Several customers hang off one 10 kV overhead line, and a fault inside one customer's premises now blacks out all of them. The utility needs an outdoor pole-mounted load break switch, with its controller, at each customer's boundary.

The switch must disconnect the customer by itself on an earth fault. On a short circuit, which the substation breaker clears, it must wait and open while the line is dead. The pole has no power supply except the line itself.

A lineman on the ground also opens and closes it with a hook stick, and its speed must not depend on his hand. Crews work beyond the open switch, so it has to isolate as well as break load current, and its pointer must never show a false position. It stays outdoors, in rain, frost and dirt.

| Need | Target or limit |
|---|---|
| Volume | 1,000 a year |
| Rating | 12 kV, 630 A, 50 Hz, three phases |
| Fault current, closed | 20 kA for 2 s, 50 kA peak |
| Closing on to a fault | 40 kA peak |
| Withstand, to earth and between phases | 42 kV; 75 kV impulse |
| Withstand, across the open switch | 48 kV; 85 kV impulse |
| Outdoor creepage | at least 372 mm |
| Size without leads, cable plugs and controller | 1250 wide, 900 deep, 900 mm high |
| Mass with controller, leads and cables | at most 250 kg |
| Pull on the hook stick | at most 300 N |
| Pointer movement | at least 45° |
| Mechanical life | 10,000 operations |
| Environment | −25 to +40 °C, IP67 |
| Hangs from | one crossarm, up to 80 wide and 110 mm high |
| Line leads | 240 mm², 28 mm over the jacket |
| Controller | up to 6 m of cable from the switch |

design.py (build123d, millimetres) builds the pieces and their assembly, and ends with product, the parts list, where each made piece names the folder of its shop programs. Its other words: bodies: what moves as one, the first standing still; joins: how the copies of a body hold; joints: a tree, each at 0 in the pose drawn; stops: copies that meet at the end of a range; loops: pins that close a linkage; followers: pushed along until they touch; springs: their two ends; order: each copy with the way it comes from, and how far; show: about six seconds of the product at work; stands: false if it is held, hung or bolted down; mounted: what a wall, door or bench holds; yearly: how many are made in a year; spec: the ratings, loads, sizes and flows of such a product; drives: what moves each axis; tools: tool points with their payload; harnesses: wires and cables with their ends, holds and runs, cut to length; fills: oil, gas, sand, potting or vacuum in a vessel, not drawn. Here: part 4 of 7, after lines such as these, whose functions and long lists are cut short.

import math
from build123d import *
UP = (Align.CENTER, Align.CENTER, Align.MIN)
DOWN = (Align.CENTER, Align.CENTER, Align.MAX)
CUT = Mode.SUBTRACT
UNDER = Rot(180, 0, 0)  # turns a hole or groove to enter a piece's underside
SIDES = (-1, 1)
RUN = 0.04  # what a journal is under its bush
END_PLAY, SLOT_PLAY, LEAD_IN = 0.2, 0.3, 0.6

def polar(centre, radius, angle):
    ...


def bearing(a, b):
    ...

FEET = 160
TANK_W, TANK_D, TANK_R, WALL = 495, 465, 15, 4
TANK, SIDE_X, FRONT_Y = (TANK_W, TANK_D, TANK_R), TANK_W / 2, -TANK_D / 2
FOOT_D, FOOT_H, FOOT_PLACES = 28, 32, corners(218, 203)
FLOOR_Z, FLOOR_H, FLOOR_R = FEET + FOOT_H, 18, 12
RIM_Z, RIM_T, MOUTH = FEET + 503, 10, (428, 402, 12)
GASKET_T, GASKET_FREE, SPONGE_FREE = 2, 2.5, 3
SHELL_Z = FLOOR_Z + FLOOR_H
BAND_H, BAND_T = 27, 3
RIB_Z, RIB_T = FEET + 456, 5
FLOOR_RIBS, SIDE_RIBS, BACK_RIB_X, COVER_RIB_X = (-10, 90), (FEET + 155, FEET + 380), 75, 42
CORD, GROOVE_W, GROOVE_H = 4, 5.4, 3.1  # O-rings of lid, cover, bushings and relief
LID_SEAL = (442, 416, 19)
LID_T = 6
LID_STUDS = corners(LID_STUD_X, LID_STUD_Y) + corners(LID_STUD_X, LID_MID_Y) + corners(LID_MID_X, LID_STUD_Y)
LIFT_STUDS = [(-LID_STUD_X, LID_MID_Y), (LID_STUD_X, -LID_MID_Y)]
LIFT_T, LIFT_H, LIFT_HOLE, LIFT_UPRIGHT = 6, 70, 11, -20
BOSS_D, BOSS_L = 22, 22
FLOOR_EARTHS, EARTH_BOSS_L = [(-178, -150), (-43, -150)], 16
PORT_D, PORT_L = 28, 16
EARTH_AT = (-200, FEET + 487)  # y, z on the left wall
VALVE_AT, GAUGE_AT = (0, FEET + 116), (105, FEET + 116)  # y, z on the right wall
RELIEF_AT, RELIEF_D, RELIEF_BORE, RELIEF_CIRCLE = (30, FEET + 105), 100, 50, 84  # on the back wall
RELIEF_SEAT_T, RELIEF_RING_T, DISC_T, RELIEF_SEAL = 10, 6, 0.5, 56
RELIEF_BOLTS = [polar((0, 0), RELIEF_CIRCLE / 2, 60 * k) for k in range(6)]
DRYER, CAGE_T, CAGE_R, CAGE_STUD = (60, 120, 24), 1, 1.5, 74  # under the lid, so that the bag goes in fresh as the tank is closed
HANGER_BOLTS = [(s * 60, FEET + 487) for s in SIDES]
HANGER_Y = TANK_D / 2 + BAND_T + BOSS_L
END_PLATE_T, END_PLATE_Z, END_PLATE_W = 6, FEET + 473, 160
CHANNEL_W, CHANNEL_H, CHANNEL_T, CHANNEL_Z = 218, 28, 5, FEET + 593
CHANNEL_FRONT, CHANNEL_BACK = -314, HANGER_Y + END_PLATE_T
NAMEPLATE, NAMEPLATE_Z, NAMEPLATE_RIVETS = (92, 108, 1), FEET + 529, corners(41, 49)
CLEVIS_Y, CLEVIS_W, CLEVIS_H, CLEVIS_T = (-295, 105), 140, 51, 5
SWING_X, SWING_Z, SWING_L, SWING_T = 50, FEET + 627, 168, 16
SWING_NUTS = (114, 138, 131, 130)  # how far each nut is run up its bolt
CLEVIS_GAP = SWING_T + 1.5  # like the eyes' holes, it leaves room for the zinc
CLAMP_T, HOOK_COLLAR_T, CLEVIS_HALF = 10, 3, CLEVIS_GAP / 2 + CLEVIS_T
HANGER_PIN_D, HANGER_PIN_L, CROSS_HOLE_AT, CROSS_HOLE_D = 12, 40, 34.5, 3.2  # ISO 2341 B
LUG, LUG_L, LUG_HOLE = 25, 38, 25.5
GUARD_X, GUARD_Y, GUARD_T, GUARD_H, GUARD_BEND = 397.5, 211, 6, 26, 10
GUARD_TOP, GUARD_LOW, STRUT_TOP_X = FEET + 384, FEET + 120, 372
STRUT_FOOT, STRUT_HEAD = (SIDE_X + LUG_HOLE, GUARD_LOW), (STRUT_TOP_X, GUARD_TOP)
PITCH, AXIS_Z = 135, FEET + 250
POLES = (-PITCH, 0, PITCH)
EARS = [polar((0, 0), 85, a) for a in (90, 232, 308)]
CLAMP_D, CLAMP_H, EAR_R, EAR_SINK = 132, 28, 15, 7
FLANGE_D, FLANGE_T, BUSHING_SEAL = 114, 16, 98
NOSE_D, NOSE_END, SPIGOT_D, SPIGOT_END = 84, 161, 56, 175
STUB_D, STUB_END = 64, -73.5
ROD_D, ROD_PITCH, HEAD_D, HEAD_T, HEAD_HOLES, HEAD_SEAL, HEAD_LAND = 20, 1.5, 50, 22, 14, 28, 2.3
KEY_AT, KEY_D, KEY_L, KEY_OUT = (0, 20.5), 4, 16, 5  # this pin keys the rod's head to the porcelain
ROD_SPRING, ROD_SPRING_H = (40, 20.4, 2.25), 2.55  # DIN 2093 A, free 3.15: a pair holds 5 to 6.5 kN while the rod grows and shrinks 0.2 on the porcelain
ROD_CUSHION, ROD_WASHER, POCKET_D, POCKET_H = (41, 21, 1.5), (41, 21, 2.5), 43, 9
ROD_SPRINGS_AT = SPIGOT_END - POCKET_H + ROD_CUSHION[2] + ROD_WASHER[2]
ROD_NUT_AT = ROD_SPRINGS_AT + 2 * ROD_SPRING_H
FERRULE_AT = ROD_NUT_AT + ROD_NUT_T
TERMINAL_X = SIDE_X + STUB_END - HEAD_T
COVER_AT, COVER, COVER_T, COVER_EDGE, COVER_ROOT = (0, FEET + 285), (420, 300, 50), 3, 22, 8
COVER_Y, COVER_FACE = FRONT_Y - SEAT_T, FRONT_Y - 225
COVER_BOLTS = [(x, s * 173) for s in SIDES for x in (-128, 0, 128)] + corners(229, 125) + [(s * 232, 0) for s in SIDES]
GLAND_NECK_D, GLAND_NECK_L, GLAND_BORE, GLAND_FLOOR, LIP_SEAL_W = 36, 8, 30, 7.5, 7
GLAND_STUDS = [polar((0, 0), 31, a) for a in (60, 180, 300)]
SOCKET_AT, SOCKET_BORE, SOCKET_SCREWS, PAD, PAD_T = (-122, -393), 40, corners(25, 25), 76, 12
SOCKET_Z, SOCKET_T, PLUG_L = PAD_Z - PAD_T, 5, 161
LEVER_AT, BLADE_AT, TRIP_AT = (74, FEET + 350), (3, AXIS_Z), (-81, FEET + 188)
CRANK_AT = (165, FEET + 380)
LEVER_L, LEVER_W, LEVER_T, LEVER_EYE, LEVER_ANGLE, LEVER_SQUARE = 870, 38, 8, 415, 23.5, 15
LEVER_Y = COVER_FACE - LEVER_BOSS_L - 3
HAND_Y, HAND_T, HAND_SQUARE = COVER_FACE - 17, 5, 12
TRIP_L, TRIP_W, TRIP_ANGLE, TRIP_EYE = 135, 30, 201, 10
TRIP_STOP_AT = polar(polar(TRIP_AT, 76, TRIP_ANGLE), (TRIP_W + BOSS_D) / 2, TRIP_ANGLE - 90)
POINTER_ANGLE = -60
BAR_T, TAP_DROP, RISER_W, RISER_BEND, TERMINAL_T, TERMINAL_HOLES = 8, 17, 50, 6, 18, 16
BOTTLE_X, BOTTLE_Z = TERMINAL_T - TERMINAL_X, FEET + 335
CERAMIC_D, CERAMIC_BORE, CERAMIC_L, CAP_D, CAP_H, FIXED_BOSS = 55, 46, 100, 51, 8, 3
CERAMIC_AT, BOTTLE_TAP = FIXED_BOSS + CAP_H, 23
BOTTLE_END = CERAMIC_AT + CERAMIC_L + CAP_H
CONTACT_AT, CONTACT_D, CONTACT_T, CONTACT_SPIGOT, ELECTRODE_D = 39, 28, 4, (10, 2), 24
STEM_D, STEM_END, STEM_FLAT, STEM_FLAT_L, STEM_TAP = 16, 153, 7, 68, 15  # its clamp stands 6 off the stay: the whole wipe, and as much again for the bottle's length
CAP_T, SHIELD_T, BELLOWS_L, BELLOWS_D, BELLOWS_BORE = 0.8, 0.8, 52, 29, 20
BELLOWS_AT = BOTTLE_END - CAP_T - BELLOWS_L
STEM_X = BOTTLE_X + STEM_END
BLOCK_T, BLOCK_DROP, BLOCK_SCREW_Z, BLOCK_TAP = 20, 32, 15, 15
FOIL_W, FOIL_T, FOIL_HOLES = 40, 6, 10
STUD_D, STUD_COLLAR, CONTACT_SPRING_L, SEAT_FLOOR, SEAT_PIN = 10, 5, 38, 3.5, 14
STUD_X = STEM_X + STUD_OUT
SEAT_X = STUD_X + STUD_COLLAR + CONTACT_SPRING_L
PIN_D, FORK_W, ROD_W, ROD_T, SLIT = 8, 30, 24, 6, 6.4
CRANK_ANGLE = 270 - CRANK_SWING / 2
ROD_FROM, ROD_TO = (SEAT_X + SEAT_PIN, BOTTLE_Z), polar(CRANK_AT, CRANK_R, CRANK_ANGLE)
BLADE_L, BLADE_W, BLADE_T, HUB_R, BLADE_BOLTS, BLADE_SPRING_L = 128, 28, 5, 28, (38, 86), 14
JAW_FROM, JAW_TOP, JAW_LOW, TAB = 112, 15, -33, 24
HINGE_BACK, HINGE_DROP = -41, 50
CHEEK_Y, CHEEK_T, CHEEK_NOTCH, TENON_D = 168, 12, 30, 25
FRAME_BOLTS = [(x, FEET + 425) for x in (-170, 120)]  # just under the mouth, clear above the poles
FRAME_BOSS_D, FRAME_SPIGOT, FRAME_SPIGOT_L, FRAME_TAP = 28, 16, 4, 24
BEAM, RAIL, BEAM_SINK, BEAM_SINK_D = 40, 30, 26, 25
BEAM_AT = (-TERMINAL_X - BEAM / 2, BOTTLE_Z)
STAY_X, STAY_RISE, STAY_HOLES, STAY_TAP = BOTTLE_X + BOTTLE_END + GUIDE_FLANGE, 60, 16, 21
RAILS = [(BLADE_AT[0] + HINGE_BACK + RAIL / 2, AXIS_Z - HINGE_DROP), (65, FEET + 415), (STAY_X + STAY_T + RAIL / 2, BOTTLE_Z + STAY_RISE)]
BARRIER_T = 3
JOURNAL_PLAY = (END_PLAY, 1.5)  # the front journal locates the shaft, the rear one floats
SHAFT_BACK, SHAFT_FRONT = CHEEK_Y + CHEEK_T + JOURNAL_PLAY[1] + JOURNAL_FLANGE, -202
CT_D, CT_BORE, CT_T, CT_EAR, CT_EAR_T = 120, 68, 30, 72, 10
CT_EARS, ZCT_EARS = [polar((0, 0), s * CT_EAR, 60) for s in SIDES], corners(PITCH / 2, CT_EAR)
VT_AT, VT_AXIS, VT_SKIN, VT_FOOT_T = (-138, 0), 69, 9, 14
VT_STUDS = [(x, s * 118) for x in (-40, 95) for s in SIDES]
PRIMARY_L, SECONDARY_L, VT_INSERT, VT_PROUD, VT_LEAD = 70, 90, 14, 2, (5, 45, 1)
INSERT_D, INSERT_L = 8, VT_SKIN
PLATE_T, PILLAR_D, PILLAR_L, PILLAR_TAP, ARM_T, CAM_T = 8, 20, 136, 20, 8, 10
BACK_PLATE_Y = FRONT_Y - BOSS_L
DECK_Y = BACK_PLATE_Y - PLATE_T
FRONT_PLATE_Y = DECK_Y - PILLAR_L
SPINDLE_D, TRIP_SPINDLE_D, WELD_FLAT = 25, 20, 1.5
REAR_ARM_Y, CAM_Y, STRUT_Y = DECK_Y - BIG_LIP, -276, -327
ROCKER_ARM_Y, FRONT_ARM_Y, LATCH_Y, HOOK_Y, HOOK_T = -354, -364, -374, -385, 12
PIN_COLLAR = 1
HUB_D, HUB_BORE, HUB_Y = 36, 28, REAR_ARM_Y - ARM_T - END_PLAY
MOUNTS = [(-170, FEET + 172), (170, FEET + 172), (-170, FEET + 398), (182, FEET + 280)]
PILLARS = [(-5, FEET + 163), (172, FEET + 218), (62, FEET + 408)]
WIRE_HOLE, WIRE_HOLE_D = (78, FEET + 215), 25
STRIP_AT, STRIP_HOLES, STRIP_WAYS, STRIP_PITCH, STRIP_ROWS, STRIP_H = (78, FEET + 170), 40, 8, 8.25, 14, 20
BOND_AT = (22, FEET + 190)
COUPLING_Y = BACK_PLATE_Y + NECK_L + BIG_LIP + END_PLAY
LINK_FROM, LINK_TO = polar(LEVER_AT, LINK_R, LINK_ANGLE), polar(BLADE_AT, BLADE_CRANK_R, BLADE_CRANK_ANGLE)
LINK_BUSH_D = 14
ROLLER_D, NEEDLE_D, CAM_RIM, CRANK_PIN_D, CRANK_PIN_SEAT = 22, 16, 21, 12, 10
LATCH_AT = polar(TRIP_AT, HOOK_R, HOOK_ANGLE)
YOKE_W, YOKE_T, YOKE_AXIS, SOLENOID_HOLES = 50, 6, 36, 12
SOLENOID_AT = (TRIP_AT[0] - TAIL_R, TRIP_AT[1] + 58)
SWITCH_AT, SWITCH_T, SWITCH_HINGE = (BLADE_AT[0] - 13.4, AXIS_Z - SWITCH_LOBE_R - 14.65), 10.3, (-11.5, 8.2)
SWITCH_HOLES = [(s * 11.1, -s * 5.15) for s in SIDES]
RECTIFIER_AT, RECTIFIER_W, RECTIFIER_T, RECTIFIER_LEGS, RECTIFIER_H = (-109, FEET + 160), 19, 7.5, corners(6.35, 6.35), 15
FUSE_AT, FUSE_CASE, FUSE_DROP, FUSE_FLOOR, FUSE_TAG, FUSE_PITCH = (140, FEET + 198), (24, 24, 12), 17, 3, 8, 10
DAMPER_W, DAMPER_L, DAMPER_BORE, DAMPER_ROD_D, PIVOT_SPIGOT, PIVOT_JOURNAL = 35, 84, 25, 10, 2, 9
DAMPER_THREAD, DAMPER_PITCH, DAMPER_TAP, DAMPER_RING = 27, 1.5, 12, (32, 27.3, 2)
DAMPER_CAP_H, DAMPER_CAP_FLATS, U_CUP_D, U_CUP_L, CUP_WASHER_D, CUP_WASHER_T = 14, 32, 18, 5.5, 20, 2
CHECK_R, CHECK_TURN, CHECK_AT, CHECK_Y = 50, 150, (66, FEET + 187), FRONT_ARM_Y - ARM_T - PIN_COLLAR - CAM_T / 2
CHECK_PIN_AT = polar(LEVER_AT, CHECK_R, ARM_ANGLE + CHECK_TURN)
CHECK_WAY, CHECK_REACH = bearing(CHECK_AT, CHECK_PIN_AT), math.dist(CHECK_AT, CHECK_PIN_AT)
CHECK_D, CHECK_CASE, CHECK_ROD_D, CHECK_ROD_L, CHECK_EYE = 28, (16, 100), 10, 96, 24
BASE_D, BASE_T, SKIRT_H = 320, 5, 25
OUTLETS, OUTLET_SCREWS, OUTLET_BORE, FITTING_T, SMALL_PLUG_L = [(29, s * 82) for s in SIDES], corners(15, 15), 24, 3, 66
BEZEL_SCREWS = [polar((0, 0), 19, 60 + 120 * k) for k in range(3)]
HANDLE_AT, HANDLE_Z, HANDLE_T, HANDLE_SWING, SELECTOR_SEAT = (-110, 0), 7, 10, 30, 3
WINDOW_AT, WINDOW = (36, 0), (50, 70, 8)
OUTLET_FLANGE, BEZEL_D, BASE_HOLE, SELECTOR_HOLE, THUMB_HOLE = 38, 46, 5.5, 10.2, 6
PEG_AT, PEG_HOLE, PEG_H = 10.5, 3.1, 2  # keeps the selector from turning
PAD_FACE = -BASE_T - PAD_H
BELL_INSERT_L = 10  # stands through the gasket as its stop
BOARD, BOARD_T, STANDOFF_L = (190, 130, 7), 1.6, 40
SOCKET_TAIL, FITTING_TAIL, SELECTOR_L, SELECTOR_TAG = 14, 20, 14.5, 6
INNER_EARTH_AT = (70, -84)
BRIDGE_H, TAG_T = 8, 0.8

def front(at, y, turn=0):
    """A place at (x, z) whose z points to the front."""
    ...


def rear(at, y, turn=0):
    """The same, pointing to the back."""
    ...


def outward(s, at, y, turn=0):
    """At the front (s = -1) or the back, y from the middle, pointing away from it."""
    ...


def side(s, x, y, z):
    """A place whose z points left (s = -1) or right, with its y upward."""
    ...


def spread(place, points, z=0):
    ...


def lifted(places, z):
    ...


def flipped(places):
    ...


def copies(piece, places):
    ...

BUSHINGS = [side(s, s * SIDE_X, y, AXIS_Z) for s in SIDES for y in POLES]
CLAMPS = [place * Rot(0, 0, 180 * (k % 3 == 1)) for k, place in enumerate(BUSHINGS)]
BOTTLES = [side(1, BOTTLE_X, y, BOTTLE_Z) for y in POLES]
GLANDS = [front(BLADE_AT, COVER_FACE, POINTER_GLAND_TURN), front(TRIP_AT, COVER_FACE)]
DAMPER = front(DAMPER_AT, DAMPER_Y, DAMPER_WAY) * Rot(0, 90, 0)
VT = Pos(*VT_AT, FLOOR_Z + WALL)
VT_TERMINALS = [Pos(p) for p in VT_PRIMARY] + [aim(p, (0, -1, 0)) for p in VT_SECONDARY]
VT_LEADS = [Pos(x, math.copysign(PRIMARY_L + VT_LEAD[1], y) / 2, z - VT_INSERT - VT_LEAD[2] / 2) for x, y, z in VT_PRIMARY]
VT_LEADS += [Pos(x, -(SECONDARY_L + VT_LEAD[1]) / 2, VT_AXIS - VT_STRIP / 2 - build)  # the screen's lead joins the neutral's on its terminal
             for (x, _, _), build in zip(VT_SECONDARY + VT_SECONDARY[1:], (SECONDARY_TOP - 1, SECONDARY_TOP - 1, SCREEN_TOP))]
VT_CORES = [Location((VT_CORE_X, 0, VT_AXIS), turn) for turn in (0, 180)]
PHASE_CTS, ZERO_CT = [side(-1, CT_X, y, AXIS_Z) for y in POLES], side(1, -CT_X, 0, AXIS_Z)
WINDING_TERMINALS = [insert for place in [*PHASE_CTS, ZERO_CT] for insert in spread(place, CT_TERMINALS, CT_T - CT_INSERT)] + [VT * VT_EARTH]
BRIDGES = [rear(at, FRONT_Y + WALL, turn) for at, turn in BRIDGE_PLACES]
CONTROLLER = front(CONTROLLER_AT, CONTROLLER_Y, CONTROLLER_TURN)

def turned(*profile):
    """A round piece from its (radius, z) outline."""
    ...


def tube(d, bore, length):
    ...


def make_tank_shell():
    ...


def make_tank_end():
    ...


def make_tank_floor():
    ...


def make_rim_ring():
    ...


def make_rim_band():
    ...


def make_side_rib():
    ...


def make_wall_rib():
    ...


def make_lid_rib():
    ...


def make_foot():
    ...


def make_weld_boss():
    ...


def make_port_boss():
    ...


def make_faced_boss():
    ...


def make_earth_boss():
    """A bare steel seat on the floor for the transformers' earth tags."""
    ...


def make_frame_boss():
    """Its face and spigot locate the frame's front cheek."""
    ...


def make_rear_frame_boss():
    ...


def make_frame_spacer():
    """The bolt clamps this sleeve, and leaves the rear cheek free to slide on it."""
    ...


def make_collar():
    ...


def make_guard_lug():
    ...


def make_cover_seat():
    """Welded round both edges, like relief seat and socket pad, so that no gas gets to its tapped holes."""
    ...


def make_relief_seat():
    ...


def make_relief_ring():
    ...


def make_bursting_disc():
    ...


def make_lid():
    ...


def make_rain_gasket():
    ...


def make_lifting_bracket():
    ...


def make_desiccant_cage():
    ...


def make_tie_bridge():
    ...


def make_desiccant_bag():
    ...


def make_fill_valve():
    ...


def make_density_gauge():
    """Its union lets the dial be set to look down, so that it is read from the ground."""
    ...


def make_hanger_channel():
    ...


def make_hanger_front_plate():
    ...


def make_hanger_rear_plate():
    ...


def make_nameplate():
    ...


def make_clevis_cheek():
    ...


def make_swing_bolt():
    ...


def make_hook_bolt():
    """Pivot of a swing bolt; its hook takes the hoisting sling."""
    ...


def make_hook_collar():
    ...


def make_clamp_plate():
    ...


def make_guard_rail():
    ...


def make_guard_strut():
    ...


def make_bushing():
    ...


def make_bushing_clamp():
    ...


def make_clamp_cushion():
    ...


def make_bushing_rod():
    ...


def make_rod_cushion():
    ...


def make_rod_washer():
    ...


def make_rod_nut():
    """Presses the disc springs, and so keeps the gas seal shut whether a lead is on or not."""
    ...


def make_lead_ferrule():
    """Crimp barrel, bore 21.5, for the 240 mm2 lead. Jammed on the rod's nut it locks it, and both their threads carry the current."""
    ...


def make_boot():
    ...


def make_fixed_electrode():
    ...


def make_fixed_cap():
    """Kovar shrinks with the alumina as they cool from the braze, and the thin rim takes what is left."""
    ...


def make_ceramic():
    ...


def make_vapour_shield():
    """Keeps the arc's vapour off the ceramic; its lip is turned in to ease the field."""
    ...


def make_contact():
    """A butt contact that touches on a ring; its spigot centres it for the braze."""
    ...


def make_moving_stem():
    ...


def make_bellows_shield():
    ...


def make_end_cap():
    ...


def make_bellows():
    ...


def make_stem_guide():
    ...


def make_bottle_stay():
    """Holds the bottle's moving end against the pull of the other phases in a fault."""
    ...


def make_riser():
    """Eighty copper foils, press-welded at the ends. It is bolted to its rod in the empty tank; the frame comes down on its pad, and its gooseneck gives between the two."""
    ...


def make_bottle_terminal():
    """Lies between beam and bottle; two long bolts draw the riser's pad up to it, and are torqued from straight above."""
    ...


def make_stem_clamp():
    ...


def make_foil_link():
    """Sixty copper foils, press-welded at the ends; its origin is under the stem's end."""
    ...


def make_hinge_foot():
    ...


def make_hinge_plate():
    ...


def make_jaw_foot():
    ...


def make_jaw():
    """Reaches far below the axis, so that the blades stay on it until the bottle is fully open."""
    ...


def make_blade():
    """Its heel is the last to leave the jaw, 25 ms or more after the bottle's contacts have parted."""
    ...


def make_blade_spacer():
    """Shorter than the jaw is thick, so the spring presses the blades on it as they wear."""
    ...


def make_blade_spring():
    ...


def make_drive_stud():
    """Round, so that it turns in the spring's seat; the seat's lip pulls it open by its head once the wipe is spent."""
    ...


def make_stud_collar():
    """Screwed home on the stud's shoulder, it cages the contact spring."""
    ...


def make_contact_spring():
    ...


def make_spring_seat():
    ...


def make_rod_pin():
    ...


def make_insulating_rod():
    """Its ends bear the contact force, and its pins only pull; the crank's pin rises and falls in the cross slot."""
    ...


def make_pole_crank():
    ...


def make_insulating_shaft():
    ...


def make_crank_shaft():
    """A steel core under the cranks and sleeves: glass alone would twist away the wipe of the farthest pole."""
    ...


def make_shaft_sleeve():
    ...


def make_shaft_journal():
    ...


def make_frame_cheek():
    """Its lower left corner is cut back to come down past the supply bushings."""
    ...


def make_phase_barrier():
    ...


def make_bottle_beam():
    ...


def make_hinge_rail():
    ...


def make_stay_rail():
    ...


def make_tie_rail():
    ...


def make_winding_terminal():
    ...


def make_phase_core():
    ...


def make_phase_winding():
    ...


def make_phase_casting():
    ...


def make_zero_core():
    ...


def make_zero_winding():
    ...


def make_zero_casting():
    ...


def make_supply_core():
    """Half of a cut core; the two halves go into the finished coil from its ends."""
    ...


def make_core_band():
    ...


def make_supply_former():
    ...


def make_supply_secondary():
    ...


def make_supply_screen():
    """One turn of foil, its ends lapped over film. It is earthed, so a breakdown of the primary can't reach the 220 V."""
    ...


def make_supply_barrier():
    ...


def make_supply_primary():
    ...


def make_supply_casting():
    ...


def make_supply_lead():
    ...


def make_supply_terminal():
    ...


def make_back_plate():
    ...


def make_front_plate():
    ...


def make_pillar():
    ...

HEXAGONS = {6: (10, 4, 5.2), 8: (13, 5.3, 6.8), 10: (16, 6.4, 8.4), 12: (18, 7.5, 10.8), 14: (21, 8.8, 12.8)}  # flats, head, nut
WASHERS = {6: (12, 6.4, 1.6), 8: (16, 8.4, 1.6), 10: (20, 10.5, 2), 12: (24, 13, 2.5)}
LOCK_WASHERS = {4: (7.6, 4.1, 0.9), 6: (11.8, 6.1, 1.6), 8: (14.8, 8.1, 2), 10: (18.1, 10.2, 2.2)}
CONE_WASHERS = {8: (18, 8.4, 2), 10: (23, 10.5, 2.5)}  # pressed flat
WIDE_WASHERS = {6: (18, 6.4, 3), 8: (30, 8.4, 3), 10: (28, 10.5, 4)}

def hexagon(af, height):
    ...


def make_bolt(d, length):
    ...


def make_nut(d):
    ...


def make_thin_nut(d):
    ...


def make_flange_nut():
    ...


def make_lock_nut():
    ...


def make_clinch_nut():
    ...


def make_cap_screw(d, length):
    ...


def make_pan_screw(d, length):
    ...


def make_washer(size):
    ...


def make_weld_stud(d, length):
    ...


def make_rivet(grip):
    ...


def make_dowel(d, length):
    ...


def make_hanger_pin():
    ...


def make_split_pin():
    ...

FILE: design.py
def make_disc_spring():
    """As pressed, with its outer rim on z = 0."""
    d, bore, t = ROD_SPRING
    return turned((d / 2, 0), (d / 2, t), (bore / 2 + 0.5, ROD_SPRING_H), (bore / 2, ROD_SPRING_H), (bore / 2, ROD_SPRING_H - t), (d / 2 - 0.5, 0))


def make_e_clip(groove, d, t):
    with BuildPart() as clip:
        add(tube(d, groove, t))
        Box(d, 0.75 * groove, 2 * t, align=(Align.MIN, Align.CENTER, Align.CENTER), mode=CUT)
    return clip.part


def make_insert():
    return turned((2.5, 0), (3, 0), (3, -BELL_INSERT_L), (2.5, -BELL_INSERT_L))


def make_standoff():
    with BuildPart() as standoff:
        add(hexagon(7, STANDOFF_L))
        Cylinder(2, 8, align=DOWN)
        with Locations((0, 0, STANDOFF_L)):
            Cylinder(2, 8, align=DOWN, mode=CUT)
    return standoff.part


def make_o_ring(bore, cord=CORD):
    with BuildPart() as ring:
        Torus((bore + cord) / 2, cord / 2)
    return ring.part


def make_laid_o_ring(size):
    """An O-ring as it lies in a groove with round corners."""
    with BuildPart() as ring:
        with BuildSketch(mode=Mode.PRIVATE) as groove:
            RectangleRounded(*size)
        path = groove.sketch.wire()
        with BuildSketch(Plane(origin=path @ 0, z_dir=path % 0)):
            Circle(CORD / 2)
        sweep(path=path)
    return ring.part


def make_flanged_bush(bore, d, length, flange):
    lip = (d - bore) / 2
    return turned((bore / 2, lip - length), (d / 2, lip - length), (d / 2, 0), (flange / 2, 0), (flange / 2, lip), (bore / 2, lip))


def make_hub_bush():
    return tube(HUB_BORE, SPINDLE_D, 20)


def make_link_bush():
    return tube(LINK_BUSH_D, CRANK_PIN_D, CAM_T)


def make_needle_bearing():
    return tube(NEEDLE_D, CRANK_PIN_D, CAM_T)


def make_lip_seal(bore, d):
    r = bore / 2
    return turned((r + 1.5, 0), (d / 2, 0), (d / 2, LIP_SEAL_W), (d / 2 - 2, LIP_SEAL_W), (d / 2 - 2, 2), (r + 2.5, 2), (r + 2.5, 6.5), (r + 1.5, 6.5), (r, 5))


def make_u_cup():
    inner, outer = DAMPER_ROD_D / 2, U_CUP_D / 2
    mid = (inner + outer) / 2
    return turned((inner + 0.3, 0), (outer - 0.3, 0), (outer, 4.1), (outer - 0.5, 5), (mid + 0.8, 5), (mid, 2.8), (mid - 0.8, 5), (inner + 0.5, 5), (inner, 4.1))


def eyed_rod(length):
    """An end of the lever's damper, with its eye on z = 0."""
    with BuildPart() as rod:
        Cylinder((CHECK_ROD_D - RUN) / 2, length, align=UP)
        with Locations(Rot(0, 90, 0)):
            Cylinder(CHECK_EYE / 2, CAM_T)
            Hole(CRANK_PIN_D / 2)
    return rod.part


def make_lever_damper():
    start, end = CHECK_CASE
    with BuildPart() as case:
        add(eyed_rod(start))
        with Locations((0, 0, end)):
            Cylinder(CHECK_D / 2, end - start, align=DOWN)
            Hole(CHECK_ROD_D / 2, end - 2 * start)
    return case.part


def make_lever_damper_rod():
    return eyed_rod(CHECK_ROD_L)


def make_auxiliary_switch():
    mid = SWITCH_T / 2
    with BuildPart() as body:
        with BuildSketch():
            RectangleRounded(27.8, 15.9, 1)
            with Locations(SWITCH_HOLES):
                Circle(1.55, mode=CUT)
        extrude(amount=SWITCH_T)
        with Locations([(*SWITCH_HINGE, z) for z in (1.2, SWITCH_T - 1.2)]):
            Box(3, 2.4, 2.4)
        with Locations((*SWITCH_HINGE, mid)):
            Cylinder(0.8, SWITCH_T - 2, mode=CUT)
        with Locations((-9, -11.5, mid)):  # common
            Box(0.5, 9, 4.8)
        with Locations((17.4, 4.5, mid), (17.4, -1.5, mid)):  # normally closed, normally open
            Box(9, 0.5, 4.8)
    return body.part


def make_auxiliary_lever():
    with BuildPart() as lever:
        Cylinder(0.7, SWITCH_T - 2.2)
        with Locations((12.5, 0.65)):
            Box(25, 0.5, 4.4)
        with Locations((24.5, 1.5)):
            Box(2, 2, 3)
        with Locations((25, 3.6)):
            Cylinder(2.4, 3.2)
    return lever.part


def make_supply_fuse():
    """A PTC disc in a case, since nothing in the gas can be changed: it chokes a short in the cable from 7 A to milliamperes, and resets once that is cleared."""
    with BuildPart() as fuse:
        with BuildSketch():
            SlotCenterPoint((0, -FUSE_DROP / 2), (0, 0), 10)
            Circle(1.6, mode=CUT)
        extrude(amount=FUSE_FLOOR)
        with Locations((0, -FUSE_DROP)):
            Box(*FUSE_CASE, align=UP)
            with GridLocations(FUSE_PITCH, 0, 2, 1):
                Box(0.5, 4.8, FUSE_CASE[2] + FUSE_TAG, align=UP)
    return fuse.part


def make_coil_rectifier():
    """The coil's current dies away through it, so the auxiliary switch breaks no more than the supply's voltage."""
    with BuildPart() as body:
        with BuildSketch():
            RectangleRounded(RECTIFIER_W, RECTIFIER_W, 1)
            Circle(1.9, mode=CUT)
        extrude(amount=RECTIFIER_T)
        with Locations(RECTIFIER_LEGS):
            Cylinder(0.65, RECTIFIER_H, align=UP)
    return body.part


def make_selector():
    with BuildPart() as body:
        add(turned((0, -SELECTOR_L), (13, -SELECTOR_L), (13, -8.7), (12.2, -8.7), (12.2, 0), (5, 0), (5, 8), (3.05, 8), (3.05, -4), (0, -4)))
        with Locations((PEG_AT, 0)):
            Cylinder(1.4, 1.8, align=UP)
        with Locations((0, 0, -SELECTOR_L)):
            for circle, count in ((21.5, 12), (10, 4)):
                with PolarLocations(circle / 2, count, start_angle=15):
                    Box(0.5, 2, SELECTOR_TAG, align=DOWN)
    return body.part


def make_selector_shaft():
    with BuildPart() as shaft:
        add(turned((0, -4), (3, -4), (3, 19.5), (2.5, 20), (0, 20)))
        with Locations((0, 4.5, 15)):
            Box(12, 6, 10, mode=CUT)
    return shaft.part


def make_selector_nut():
    with BuildPart() as nut:
        add(hexagon(14, 2.5))
        Hole(5)
    return nut.part


def make_terminal_strip():
    with BuildPart() as strip:
        Box(2 * STRIP_HOLES + 10, 26, 8, align=UP)
        Box(STRIP_WAYS * STRIP_PITCH, 26, STRIP_H, align=UP)
        with Locations((0, 0, STRIP_H)), GridLocations(STRIP_PITCH, STRIP_ROWS, STRIP_WAYS, 2):
            Hole(2, depth=10)
        with Locations([(s * STRIP_HOLES, 0) for s in SIDES]):
            Hole(2.2)
    return strip.part


def make_grommet(grip, cable):
    neck, bore, lip = WIRE_HOLE_D / 2, cable / 2, 14.5
    return turned((bore, -3), (lip, -3), (lip, 0), (neck, 0), (neck, grip), (neck + 0.8, grip), (neck - 1, grip + 3), (bore, grip + 3))


def panel_socket(flange, t, screws, screw, tail, barrel, reach):
    """A round socket with a square flange, whose barrel is threaded for the plug's ring."""
    with BuildPart() as socket:
        with BuildSketch():
            RectangleRounded(flange, flange, 4)
            with Locations(screws):
                Circle(screw / 2 + 0.2, mode=CUT)
        extrude(amount=t)
        Cylinder(tail / 2 - 0.5, SOCKET_TAIL, align=DOWN)
        Cylinder(barrel / 2, reach, align=UP)
    return socket.part


def make_switch_socket():
    return panel_socket(64, SOCKET_T, SOCKET_SCREWS, 5, SOCKET_BORE, 45, 36)


def make_controller_socket():
    return panel_socket(OUTLET_FLANGE, FITTING_T, OUTLET_SCREWS, 3, OUTLET_BORE, 27, 20)


def make_switch_plug():
    with BuildPart() as plug:
        add(turned((22.5, 14), (26, 14), (27, 16), (27, 52), (25, 55), (20, 55), (20, 90), (22, 92), (22, 118), (20, 120), (20, 126), (21.5, 128), (21.5, PLUG_L - 2), (19, PLUG_L), (0, PLUG_L), (0, 36), (22.5, 36)))
        with Locations((0, 0, 34)), PolarLocations(28, 12):
            Cylinder(2.5, 28, mode=CUT)
        with Locations((0, 0, PLUG_L - 12)):  # cable clamp
            Box(54, 14, 14)
    return plug.part


def make_controller_plug():
    with BuildPart() as plug:
        add(turned((13.5, 8), (17, 8), (18, 9), (18, 26), (17, 27), (14, 27), (14, 36), (15, 37), (15, 46), (11, 52), (11, SMALL_PLUG_L), (0, SMALL_PLUG_L), (0, 20), (13.5, 20)))
        with Locations((0, 0, SMALL_PLUG_L - 6)):  # cable clamp
            Box(8, 32, 9)
    return plug.part


def round_fitting(*nose):
    with BuildPart() as fitting:
        add(turned((0, -FITTING_TAIL), (OUTLET_BORE / 2 - 0.5, -FITTING_TAIL), (OUTLET_BORE / 2 - 0.5, 0), (BEZEL_D / 2, 0), (BEZEL_D / 2, FITTING_T), *nose))
        with Locations(BEZEL_SCREWS):
            Hole(1.7)
    return fitting.part


def make_lamp_bezel():
    return round_fitting((15, FITTING_T), (15, 8), (13, 8), (13, FITTING_T), (0, FITTING_T))


def make_lamp_lens():
    with BuildPart() as lens:
        Cylinder(13, 9, align=UP)
        fillet(lens.edges().group_by(Axis.Z)[-1], 4)
    return lens.part


def make_data_socket():
    return round_fitting((15, FITTING_T), (15, 14), (13, 16), (3, 16), (3, 18), (0, 18))


def sunk(cord=CORD):
    """How far an O-ring's middle lies under the face of its groove."""
    return cord * (GROOVE_H / CORD - 0.5)


def over(places, washer):
    return lifted(places, washer[2])


if __name__ == "__main__":
    inner_x, floor = SIDE_X - WALL, FLOOR_Z + WALL
    lid_studs = spread(Pos(0, 0, RIM_Z), LID_STUDS)
    lid_nuts = [Pos(*at, RIM_Z + LID_T + LIFT_T * (at in LIFT_STUDS)) for at in LID_STUDS]
    earth, relief, dryer = side(-1, -SIDE_X - BAND_T, *EARTH_AT), rear(RELIEF_AT, -FRONT_Y), Pos(0, 0, RIM_Z) * UNDER
    cage_studs = spread(dryer, [(0, s * CAGE_STUD) for s in SIDES])
    ears = [ear for place in CLAMPS for ear in spread(place, EARS)]
    pockets = lifted(BUSHINGS, SPIGOT_END - POCKET_H)
    hanger_bosses = [outward(s, at, TANK_D / 2 + BAND_T) for s in SIDES for at in HANGER_BOLTS]
    hanger_bolts = lifted(hanger_bosses, BOSS_L + END_PLATE_T)
    nameplate = front((0, NAMEPLATE_Z), -HANGER_Y - END_PLATE_T)
    swings = [Pos(s * SWING_X, y, SWING_Z) for y in CLEVIS_Y for s in SIDES]
    hooks = [face((-SWING_X, SWING_Z), y, 90) for face, y in zip((front, rear), CLEVIS_Y)]
    hanger_pins = [front((SWING_X, SWING_Z), y - CLEVIS_HALF) for y in CLEVIS_Y]
    lugs = [outward(t, (s * STRUT_FOOT[0], z), y - LUG / 2, 90 - 90 * s) for s in SIDES for z, y in ((GUARD_TOP, GUARD_Y), (GUARD_LOW, GUARD_Y + GUARD_T)) for t in SIDES]
    guard_bolts = lifted(lugs, LUG / 2 + GUARD_T)
    wall_ribs = [Location((x, 0, floor), 90) for x in FLOOR_RIBS] + [side(-s, s * inner_x, 0, z) for s in SIDES for z in SIDE_RIBS]
    wall_ribs += [front((s * BACK_RIB_X, (SHELL_Z + RIM_Z - RIM_T) / 2), -FRONT_Y - WALL, 90) for s in SIDES]
    ct_bolts = spread(ZERO_CT, ZCT_EARS, CT_T) + [ear for place in PHASE_CTS for ear in spread(place, CT_EARS, CT_T)]
    floor_washers, floor_earths = spread(VT, VT_STUDS, VT_FOOT_T), spread(Pos(0, 0, floor), FLOOR_EARTHS, EARTH_BOSS_L + TAG_T)
    frame_bolts = [rear(at, -CHEEK_Y) for at in FRAME_BOLTS] + [front(at, CHEEK_Y - FRAME_SPIGOT_L) for at in FRAME_BOLTS]
    shafts = ((BLADE_AT, 0), (CRANK_AT, CRANK_ANGLE))
    terminals = [side(-s, s * TERMINAL_X, y, AXIS_Z) for s in SIDES for y in POLES]
    terminal_screws = [place * Pos(s * HEAD_HOLES, 0, BAR_T) for place in terminals for s in SIDES]

    bottle_screws = flipped(lifted(BOTTLES, BEAM_SINK - BEAM - TERMINAL_T))
    pad_bolts = [Pos(BOTTLE_X - TERMINAL_T / 2, y + s * TERMINAL_HOLES, BOTTLE_Z + RISER_W / 2) for y in POLES for s in SIDES]
    stem_clamps = lifted(BOTTLES, STEM_END - BLOCK_T)
    link_bolts = [Pos(STEM_X - BLOCK_T / 2, y + s * FOIL_HOLES, BOTTLE_Z - BLOCK_DROP - FOIL_T) * UNDER for y in POLES for s in SIDES]
    rail_holes = [side(1, RAILS[0][0], y + s * FOIL_HOLES, RAILS[0][1]) for y in POLES for s in SIDES]
    hinge_bolts = lifted(flipped(rail_holes), RAIL / 2 + BAR_T + FOIL_T)
    stay_bolts = [side(-1, STAY_X, y + s * STAY_HOLES, BOTTLE_Z + STAY_RISE) for y in POLES for s in SIDES]
    blade_bolts = lifted([face(polar(BLADE_AT, r, 0), y) for face, y in zip((rear, front, front), POLES) for r in BLADE_BOLTS], BAR_T / 2 + BLADE_T)  # the springs point away from the walls
    rod_pins = [front(at, y + FORK_W / 2) for at in (ROD_FROM, ROD_TO) for y in POLES]
    couplings = [rear(at, COUPLING_Y, turn) for at, turn in shafts]
    plate_bolts = [rear(at, BACK_PLATE_Y) for at in PILLARS] + [front(at, FRONT_PLATE_Y - PLATE_T) for at in PILLARS] + [front(at, DECK_Y) for at in MOUNTS]
    crank_pins = [front(ROD_TO, CAM_Y + PIN_COLLAR), front(LATCH_AT, LATCH_Y - ARM_T), front(LINK_FROM, CAM_Y - CAM_T), front(LINK_TO, CAM_Y - CAM_T),
                  front(CHECK_PIN_AT, FRONT_ARM_Y - ARM_T)]
    damper_post = rear(CHECK_AT, FRONT_PLATE_Y, CHECK_WAY)
    damper_ends = lifted([DAMPER, DAMPER * UNDER], DAMPER_L / 2)
    damper_caps = over(damper_ends, DAMPER_RING)
    cup_seats = flipped(lifted(damper_caps, CUP_WASHER_T - DAMPER_TAP))
    auxiliary, strip, cover = front(SWITCH_AT, DECK_Y), front(STRIP_AT, DECK_Y), front(COVER_AT, COVER_Y)
    cover_bolts, relief_bolts = spread(cover, COVER_BOLTS, COVER_T), spread(relief, RELIEF_BOLTS, RELIEF_SEAT_T + DISC_T + RELIEF_RING_T)
    solenoid_screws = [rear(polar(SOLENOID_AT, s * SOLENOID_HOLES, 90), BACK_PLATE_Y) for s in SIDES]
    gland_studs = [stud for place in GLANDS for stud in spread(place, GLAND_STUDS)]
    lever_boss, trip_stop = front(LEVER_AT, COVER_FACE), front(TRIP_STOP_AT, COVER_FACE)
    lever, hands = front(LEVER_AT, LEVER_Y, LEVER_ANGLE), [front(BLADE_AT, HAND_Y, POINTER_ANGLE), front(TRIP_AT, HAND_Y, TRIP_ANGLE)]
    bell, selector = CONTROLLER * Pos(0, 0, -BASE_T - GASKET_T), CONTROLLER * Pos(HANDLE_AT)
    board, setting_board = CONTROLLER * Pos(0, 0, PAD_FACE - STANDOFF_L) * UNDER, CONTROLLER * Pos(*WINDOW_AT, PAD_FACE) * UNDER
    bond, inner_earth = front(BOND_AT, DECK_Y - TAG_T), CONTROLLER * Pos(*INNER_EARTH_AT, PAD_FACE - TAG_T) * UNDER
    assembly = Compound(children=[
        Pos(0, 0, FLOOR_Z) * make_tank_floor(),  # Tank floor-1
        Pos(0, 0, SHELL_Z) * make_tank_shell(),  # Tank shell-1
        Pos(0, 0, SHELL_Z) * make_tank_end(),  # Tank end-1
        Pos(0, 0, RIM_Z - RIM_T) * make_rim_ring(),  # Rim ring-1
        *copies(make_rim_band(), [Location((0, 0, RIM_Z - GASKET_T - BAND_H), turn) for turn in (180, 0)]),  # Rim band
        *copies(make_side_rib(), [side(s, s * SIDE_X, 0, RIB_Z) for s in SIDES]),  # Side rib
        *copies(make_wall_rib(), wall_ribs),  # Wall rib
        *copies(make_foot(), spread(Pos(0, 0, FEET), FOOT_PLACES)),  # Foot
        *copies(make_collar(), BUSHINGS),  # Collar
        *copies(make_faced_boss(), ears + [front(at, FRONT_Y) for at in MOUNTS]),  # Faced boss
        *copies(make_weld_boss(), hanger_bosses + [trip_stop] + lifted(ct_bolts, -CT_EAR_T - BOSS_L)),  # Weld boss
        *copies(make_frame_boss(), [rear(at, FRONT_Y + WALL) for at in FRAME_BOLTS]),  # Frame boss
        *copies(make_rear_frame_boss(), [front(at, -FRONT_Y - WALL) for at in FRAME_BOLTS]),  # Rear frame boss
        *copies(make_earth_boss(), spread(Pos(0, 0, floor), FLOOR_EARTHS)),  # Earth boss
        *copies(make_port_boss(), [earth, side(-1, inner_x, *VALVE_AT), side(-1, inner_x, *GAUGE_AT)]),  # Port boss
        *copies(make_guard_lug(), lugs),  # Guard lug
        front(COVER_AT, FRONT_Y) * make_cover_seat(),  # Cover seat-1
        earth * Pos(0, 0, PORT_L) * make_washer(WASHERS[12]),  # Earth washer-1
        earth * Pos(0, 0, PORT_L + WASHERS[12][2]) * make_bolt(12, 16),  # Earth bolt-1
        side(1, SIDE_X, *VALVE_AT) * make_fill_valve(),  # Fill valve-1
        side(1, SIDE_X, *GAUGE_AT) * make_density_gauge(),  # Density gauge-1
        relief * make_relief_seat(),  # Relief seat-1
        relief * Pos(0, 0, RELIEF_SEAT_T - sunk()) * make_o_ring(RELIEF_SEAL),  # Relief seal-1
        relief * Pos(0, 0, RELIEF_SEAT_T) * make_bursting_disc(),  # Bursting disc-1
        relief * Pos(0, 0, RELIEF_SEAT_T + DISC_T) * make_relief_ring(),  # Relief ring-1
        *copies(make_washer(LOCK_WASHERS[6]), relief_bolts),  # Relief lock washer
        *copies(make_bolt(6, 16), over(relief_bolts, LOCK_WASHERS[6])),  # Relief bolt
        *copies(make_tie_bridge(), BRIDGES),  # Tie bridge
        rear(WIRE_HOLE, FRONT_Y) * make_grommet(WALL, 8),  # Wall grommet-1
        dryer * make_desiccant_bag(),  # Desiccant bag-1
        dryer * make_desiccant_cage(),  # Desiccant cage-1
        *copies(make_weld_stud(6, 12), cage_studs),  # Cage stud
        *copies(make_washer(WASHERS[6]), lifted(cage_studs, CAGE_T)),  # Cage washer
        *copies(make_nut(6), over(lifted(cage_studs, CAGE_T), WASHERS[6])),  # Cage nut
        Pos(0, 0, RIM_Z - sunk()) * make_laid_o_ring(LID_SEAL),  # Lid seal-1
        Pos(0, 0, RIM_Z - GASKET_T) * make_rain_gasket(),  # Rain gasket-1
        Pos(0, 0, RIM_Z) * make_lid(),  # Lid-1
        *copies(make_lid_rib(), [Location((s * BACK_RIB_X, 0, RIM_Z), 90) * UNDER for s in SIDES]),  # Lid rib
        *copies(make_lifting_bracket(), [Location((*at, RIM_Z + LID_T), turn) for at, turn in zip(LIFT_STUDS, (180, 0))]),  # Lifting bracket
        *copies(make_weld_stud(10, 30), lid_studs),  # Lid stud
        *copies(make_washer(WASHERS[10]), lid_nuts),  # Lid washer
        *copies(make_washer(LOCK_WASHERS[10]), over(lid_nuts, WASHERS[10])),  # Lid lock washer
        *copies(make_nut(10), over(over(lid_nuts, WASHERS[10]), LOCK_WASHERS[10])),  # Lid nut

        Pos(0, (CHANNEL_FRONT + CHANNEL_BACK) / 2, CHANNEL_Z) * make_hanger_channel(),  # Hanger channel-1
        front((0, END_PLATE_Z), -HANGER_Y) * make_hanger_front_plate(),  # Hanger front plate-1
        front((0, END_PLATE_Z), CHANNEL_BACK) * make_hanger_rear_plate(),  # Hanger rear plate-1
        *copies(make_washer(WASHERS[10]), hanger_bolts),  # Hanger washer
        *copies(make_washer(LOCK_WASHERS[10]), over(hanger_bolts, WASHERS[10])),  # Hanger lock washer
        *copies(make_bolt(10, 25), over(over(hanger_bolts, WASHERS[10]), LOCK_WASHERS[10])),  # Hanger bolt
        nameplate * make_nameplate(),  # Nameplate-1
        *copies(make_rivet(END_PLATE_T + NAMEPLATE[2]), spread(nameplate, NAMEPLATE_RIVETS, NAMEPLATE[2])),  # Nameplate rivet
        *copies(make_clevis_cheek(), [front((0, CHANNEL_Z), y + face) for y in CLEVIS_Y for face in (-CLEVIS_GAP / 2, CLEVIS_HALF)]),  # Clevis cheek
        *copies(make_swing_bolt(), swings),  # Swing bolt
        *copies(make_flange_nut(), [place * Pos(0, 0, z) for place, z in zip(swings, SWING_NUTS)]),  # Swing nut
        *copies(make_hanger_pin(), hanger_pins),  # Hanger pin
        *copies(make_washer(WASHERS[12]), lifted(flipped(hanger_pins), 2 * CLEVIS_HALF)),  # Pin washer
        *copies(make_split_pin(), [Pos(SWING_X, y - CLEVIS_HALF + CROSS_HOLE_AT, SWING_Z + HANGER_PIN_D / 2) for y in CLEVIS_Y]),  # Split pin
        *copies(make_hook_bolt(), hooks),  # Hook bolt
        *copies(make_hook_collar(), lifted(flipped(hooks), CLEVIS_HALF)),  # Hook collar
        *copies(make_nut(12), lifted(hooks, CLEVIS_HALF) + lifted(hooks, CLEVIS_HALF + HEXAGONS[12][2])),  # Hook nut
        *copies(make_clamp_plate(), [Location((SWING_X, y, CHANNEL_Z + CLEVIS_H), turn) for y, turn in zip(CLEVIS_Y, (90, -90))]),  # Clamp plate
        *copies(make_guard_rail(), [Location((s * STRUT_FOOT[0], 0, GUARD_TOP), 90 - 90 * s) for s in SIDES]),  # Guard rail
        *copies(make_guard_strut(), [outward(t, (s * STRUT_FOOT[0], GUARD_LOW), GUARD_Y + GUARD_T, 90 + s * (bearing(STRUT_FOOT, STRUT_HEAD) - 90)) for s in SIDES for t in SIDES]),  # Guard strut
        *copies(make_washer(WASHERS[10]), guard_bolts),  # Guard washer
        *copies(make_washer(LOCK_WASHERS[10]), over(guard_bolts, WASHERS[10])),  # Guard lock washer
        *copies(make_bolt(10, 25), over(over(guard_bolts, WASHERS[10]), LOCK_WASHERS[10])),  # Guard bolt

        *copies(make_bushing(), BUSHINGS),  # Bushing
        *copies(make_o_ring(BUSHING_SEAL), lifted(BUSHINGS, BOSS_L - sunk())),  # Bushing seal
        *copies(make_clamp_cushion(), lifted(BUSHINGS, BOSS_L + FLANGE_T)),  # Clamp cushion
        *copies(make_bushing_clamp(), lifted(CLAMPS, BOSS_L)),  # Bushing clamp
        *copies(make_cap_screw(10, 35), lifted(ears, BOSS_L + CLAMP_H - EAR_SINK)),  # Clamp screw
        *copies(make_bushing_rod(), lifted(BUSHINGS, STUB_END)),  # Bushing rod
        *copies(make_o_ring(HEAD_SEAL, 3), lifted(BUSHINGS, STUB_END - sunk(3))),  # Rod seal
        *copies(make_dowel(KEY_D, KEY_L), [place * Pos(*KEY_AT, STUB_END + KEY_OUT - KEY_L) for place in BUSHINGS]),  # Key pin
        *copies(make_rod_cushion(), pockets),  # Rod cushion
        *copies(make_rod_washer(), over(pockets, ROD_CUSHION)),  # Rod washer
        *copies(make_disc_spring(), lifted(BUSHINGS, ROD_SPRINGS_AT) + flipped(lifted(BUSHINGS, ROD_NUT_AT))),  # Disc spring
        *copies(make_rod_nut(), lifted(BUSHINGS, ROD_NUT_AT)),  # Rod nut
        *copies(make_lead_ferrule(), lifted(BUSHINGS, FERRULE_AT)),  # Lead ferrule
        *copies(make_boot(), lifted(BUSHINGS, NOSE_END)),  # Boot

        *copies(make_phase_core(), PHASE_CTS),  # Phase core
        *copies(make_phase_winding(), PHASE_CTS),  # Phase winding
        *copies(make_phase_casting(), PHASE_CTS),  # Phase casting
        ZERO_CT * make_zero_core(),  # Zero core-1
        ZERO_CT * make_zero_winding(),  # Zero winding-1
        ZERO_CT * make_zero_casting(),  # Zero casting-1
        *copies(make_winding_terminal(), WINDING_TERMINALS),  # Winding terminal
        *copies(make_pan_screw(4, 8), lifted(WINDING_TERMINALS, INSERT_L + TAG_T)),  # Winding screw
        *copies(make_washer(WASHERS[10]), ct_bolts),  # Wall washer
        *copies(make_bolt(10, 25), over(ct_bolts, WASHERS[10])),  # Wall bolt
        *copies(make_supply_core(), [VT * place for place in VT_CORES]),  # Supply core
        VT * VT_CORES[0] * make_core_band(),  # Core band-1
        VT * make_supply_former(),  # Supply former-1
        VT * make_supply_secondary(),  # Supply secondary-1
        VT * make_supply_screen(),  # Supply screen-1
        VT * make_supply_barrier(),  # Supply barrier-1
        VT * make_supply_primary(),  # Supply primary-1
        VT * make_supply_casting(),  # Supply casting-1
        *copies(make_supply_lead(), [VT * place for place in VT_LEADS]),  # Supply lead
        *copies(make_supply_terminal(), [VT * place for place in VT_TERMINALS]),  # Supply terminal
        *copies(make_pan_screw(5, 8), lifted([VT * place for place in VT_TERMINALS], VT_PROUD + TAG_T)),  # Supply screw
        *copies(make_weld_stud(8, 25), spread(VT, VT_STUDS)),  # Floor stud
        *copies(make_washer(WASHERS[8]), floor_washers),  # Floor washer
        *copies(make_nut(8), over(floor_washers, WASHERS[8])),  # Floor nut
        *copies(make_washer(CONE_WASHERS[8]), floor_earths),  # Tag washer
        *copies(make_bolt(8, 16), over(floor_earths, CONE_WASHERS[8])),  # Tag bolt

        *copies(make_frame_cheek(), [front((0, AXIS_Z), y) for y in (-CHEEK_Y, CHEEK_Y + CHEEK_T)]),  # Frame cheek
        *copies(make_phase_barrier(), [front((0, AXIS_Z), (s * PITCH + BARRIER_T) / 2) for s in SIDES]),  # Phase barrier
        front(BEAM_AT, 0) * make_bottle_beam(),  # Bottle beam-1
        front(RAILS[0], 0) * make_hinge_rail(),  # Hinge rail-1
        front(RAILS[1], 0) * make_tie_rail(),  # Tie rail-1
        front(RAILS[2], 0) * make_stay_rail(),  # Stay rail-1
        *copies(make_frame_spacer(), flipped(frame_bolts[2:])),  # Frame spacer
        *copies(make_washer(WIDE_WASHERS[10]), frame_bolts),  # Frame washer
        *copies(make_bolt(10, 30), over(frame_bolts[:2], WIDE_WASHERS[10])),  # Front frame bolt
        *copies(make_bolt(10, 45), over(frame_bolts[2:], WIDE_WASHERS[10])),  # Rear frame bolt
        front(BLADE_AT, SHAFT_BACK) * make_insulating_shaft(),  # Insulating shaft-1
        front(CRANK_AT, SHAFT_BACK, CRANK_ANGLE) * make_crank_shaft(),  # Crank shaft-1
        *copies(make_shaft_sleeve(), [front(CRANK_AT, y - FORK_W / 2) for y in POLES[1:]]),  # Shaft sleeve
        *copies(make_shaft_journal(), [outward(s, at, CHEEK_Y + CHEEK_T + play, turn) for at, turn in shafts for s, play in zip(SIDES, JOURNAL_PLAY)]),  # Shaft journal

        *copies(make_fixed_electrode(), BOTTLES),  # Fixed electrode
        *copies(make_fixed_cap(), lifted(BOTTLES, FIXED_BOSS)),  # Fixed cap
        *copies(make_ceramic(), lifted(BOTTLES, CERAMIC_AT)),  # Ceramic
        *copies(make_vapour_shield(), lifted(BOTTLES, FIXED_BOSS + CAP_T)),  # Vapour shield
        *copies(make_contact(), flipped(lifted(BOTTLES, CONTACT_AT)) + lifted(BOTTLES, CONTACT_AT)),  # Contact
        *copies(make_moving_stem(), lifted(BOTTLES, CONTACT_AT + CONTACT_T)),  # Moving stem
        *copies(make_bellows_shield(), lifted(BOTTLES, BELLOWS_AT - SHIELD_T)),  # Bellows shield
        *copies(make_bellows(), lifted(BOTTLES, BELLOWS_AT)),  # Bellows
        *copies(make_end_cap(), flipped(lifted(BOTTLES, BOTTLE_END))),  # End cap
        *copies(make_stem_guide(), lifted(BOTTLES, BOTTLE_END)),  # Stem guide
        *copies(make_bottle_stay(), lifted(BOTTLES, STAY_X - BOTTLE_X)),  # Bottle stay
        *copies(make_washer(WASHERS[8]), stay_bolts),  # Stay washer
        *copies(make_bolt(8, 25), over(stay_bolts, WASHERS[8])),  # Stay bolt
        *copies(make_washer(CONE_WASHERS[10]), bottle_screws),  # Bottle washer
        *copies(make_cap_screw(10, 55), over(bottle_screws, CONE_WASHERS[10])),  # Bottle screw

        *copies(make_riser(), terminals[:3]),  # Riser
        *copies(make_clinch_nut(), flipped(lifted(pad_bolts, -RISER_W - BAR_T))),  # Riser nut
        *copies(make_bottle_terminal(), lifted(BOTTLES, -TERMINAL_T)),  # Bottle terminal
        *copies(make_washer(CONE_WASHERS[8]), pad_bolts),  # Pad washer
        *copies(make_bolt(8, 70), over(pad_bolts, CONE_WASHERS[8])),  # Pad bolt
        *copies(make_pan_screw(5, 8), [place * Pos(0, -TAP_DROP, BAR_T + TAG_T) for place in terminals[:3:2]]),  # Tap screw
        *copies(make_jaw_foot(), terminals[3:]),  # Jaw foot
        *copies(make_jaw(), [front(polar(BLADE_AT, JAW_FROM, 0), y + BAR_T / 2) for y in POLES]),  # Jaw
        *copies(make_washer(CONE_WASHERS[8]), terminal_screws),  # Terminal washer
        *copies(make_bolt(8, 20), over(terminal_screws[:6], CONE_WASHERS[8])),  # Riser bolt
        *copies(make_bolt(8, 20), over(terminal_screws[6:], CONE_WASHERS[8])),  # Terminal screw
        *copies(make_stem_clamp(), stem_clamps),  # Stem clamp
        *copies(make_cap_screw(6, 30), [place * side(-1, 7 - FOIL_W / 2, BLOCK_SCREW_Z, BLOCK_T / 2) for place in stem_clamps]),  # Stem screw
        *copies(make_foil_link(), [Pos(STEM_X, y, BOTTLE_Z - BLOCK_DROP) for y in POLES]),  # Foil link
        *copies(make_washer(CONE_WASHERS[8]), link_bolts),  # Link washer
        *copies(make_bolt(8, 20), over(link_bolts, CONE_WASHERS[8])),  # Link bolt
        *copies(make_hinge_foot(), [side(-1, BLADE_AT[0] + HINGE_BACK, y, AXIS_Z) for y in POLES]),  # Hinge foot
        *copies(make_hinge_plate(), [front(BLADE_AT, y + BAR_T / 2) for y in POLES]),  # Hinge plate
        *copies(make_washer(CONE_WASHERS[8]), hinge_bolts),  # Hinge washer
        *copies(make_bolt(8, 55), over(hinge_bolts, CONE_WASHERS[8])),  # Hinge bolt
        *copies(make_washer(WASHERS[8]), lifted(rail_holes, RAIL / 2)),  # Rail washer
        *copies(make_nut(8), over(lifted(rail_holes, RAIL / 2), WASHERS[8])),  # Rail nut
        *copies(make_blade(), [front(BLADE_AT, y + face) for face in (-BAR_T / 2, BAR_T / 2 + BLADE_T) for y in POLES]),  # Blade
        *copies(make_blade_spacer(), lifted(blade_bolts, -BLADE_T - BAR_T)),  # Blade spacer
        *copies(make_blade_spring(), blade_bolts),  # Blade spring
        *copies(make_washer(WASHERS[6]), lifted(blade_bolts, BLADE_SPRING_L)),  # Blade washer
        *copies(make_bolt(6, 45), over(lifted(blade_bolts, BLADE_SPRING_L), WASHERS[6])),  # Blade bolt
        *copies(make_lock_nut(), lifted(flipped(blade_bolts), 2 * BLADE_T + BAR_T)),  # Blade nut
        *copies(make_thin_nut(8), lifted(BOTTLES, STEM_END)),  # Stud nut
        *copies(make_drive_stud(), lifted(BOTTLES, STUD_X - BOTTLE_X)),  # Drive stud
        *copies(make_stud_collar(), lifted(BOTTLES, STUD_X - BOTTLE_X)),  # Stud collar
        *copies(make_contact_spring(), lifted(BOTTLES, STUD_X - BOTTLE_X + STUD_COLLAR)),  # Contact spring
        *copies(make_spring_seat(), lifted(BOTTLES, SEAT_X - BOTTLE_X)),  # Spring seat
        *copies(make_insulating_rod(), [front(ROD_FROM, y + ROD_T / 2) for y in POLES]),  # Insulating rod
        *copies(make_pole_crank(), [front(CRANK_AT, y, CRANK_ANGLE) for y in POLES]),  # Pole crank
        *copies(make_rod_pin(), rod_pins),  # Rod pin
        *copies(make_e_clip(6, 12, 0.7), lifted(rod_pins, FORK_W + END_PLAY)),  # Rod clip

        front((0, AXIS_Z), BACK_PLATE_Y) * make_back_plate(),  # Back plate-1
        front((0, AXIS_Z), FRONT_PLATE_Y) * make_front_plate(),  # Front plate-1
        *copies(make_pillar(), [front(at, DECK_Y) for at in PILLARS]),  # Pillar
        *copies(make_washer(WASHERS[10]), plate_bolts),  # Plate flat washer
        *copies(make_washer(LOCK_WASHERS[10]), over(plate_bolts, WASHERS[10])),  # Plate washer
        *copies(make_bolt(10, 25), over(over(plate_bolts, WASHERS[10]), LOCK_WASHERS[10])),  # Plate bolt
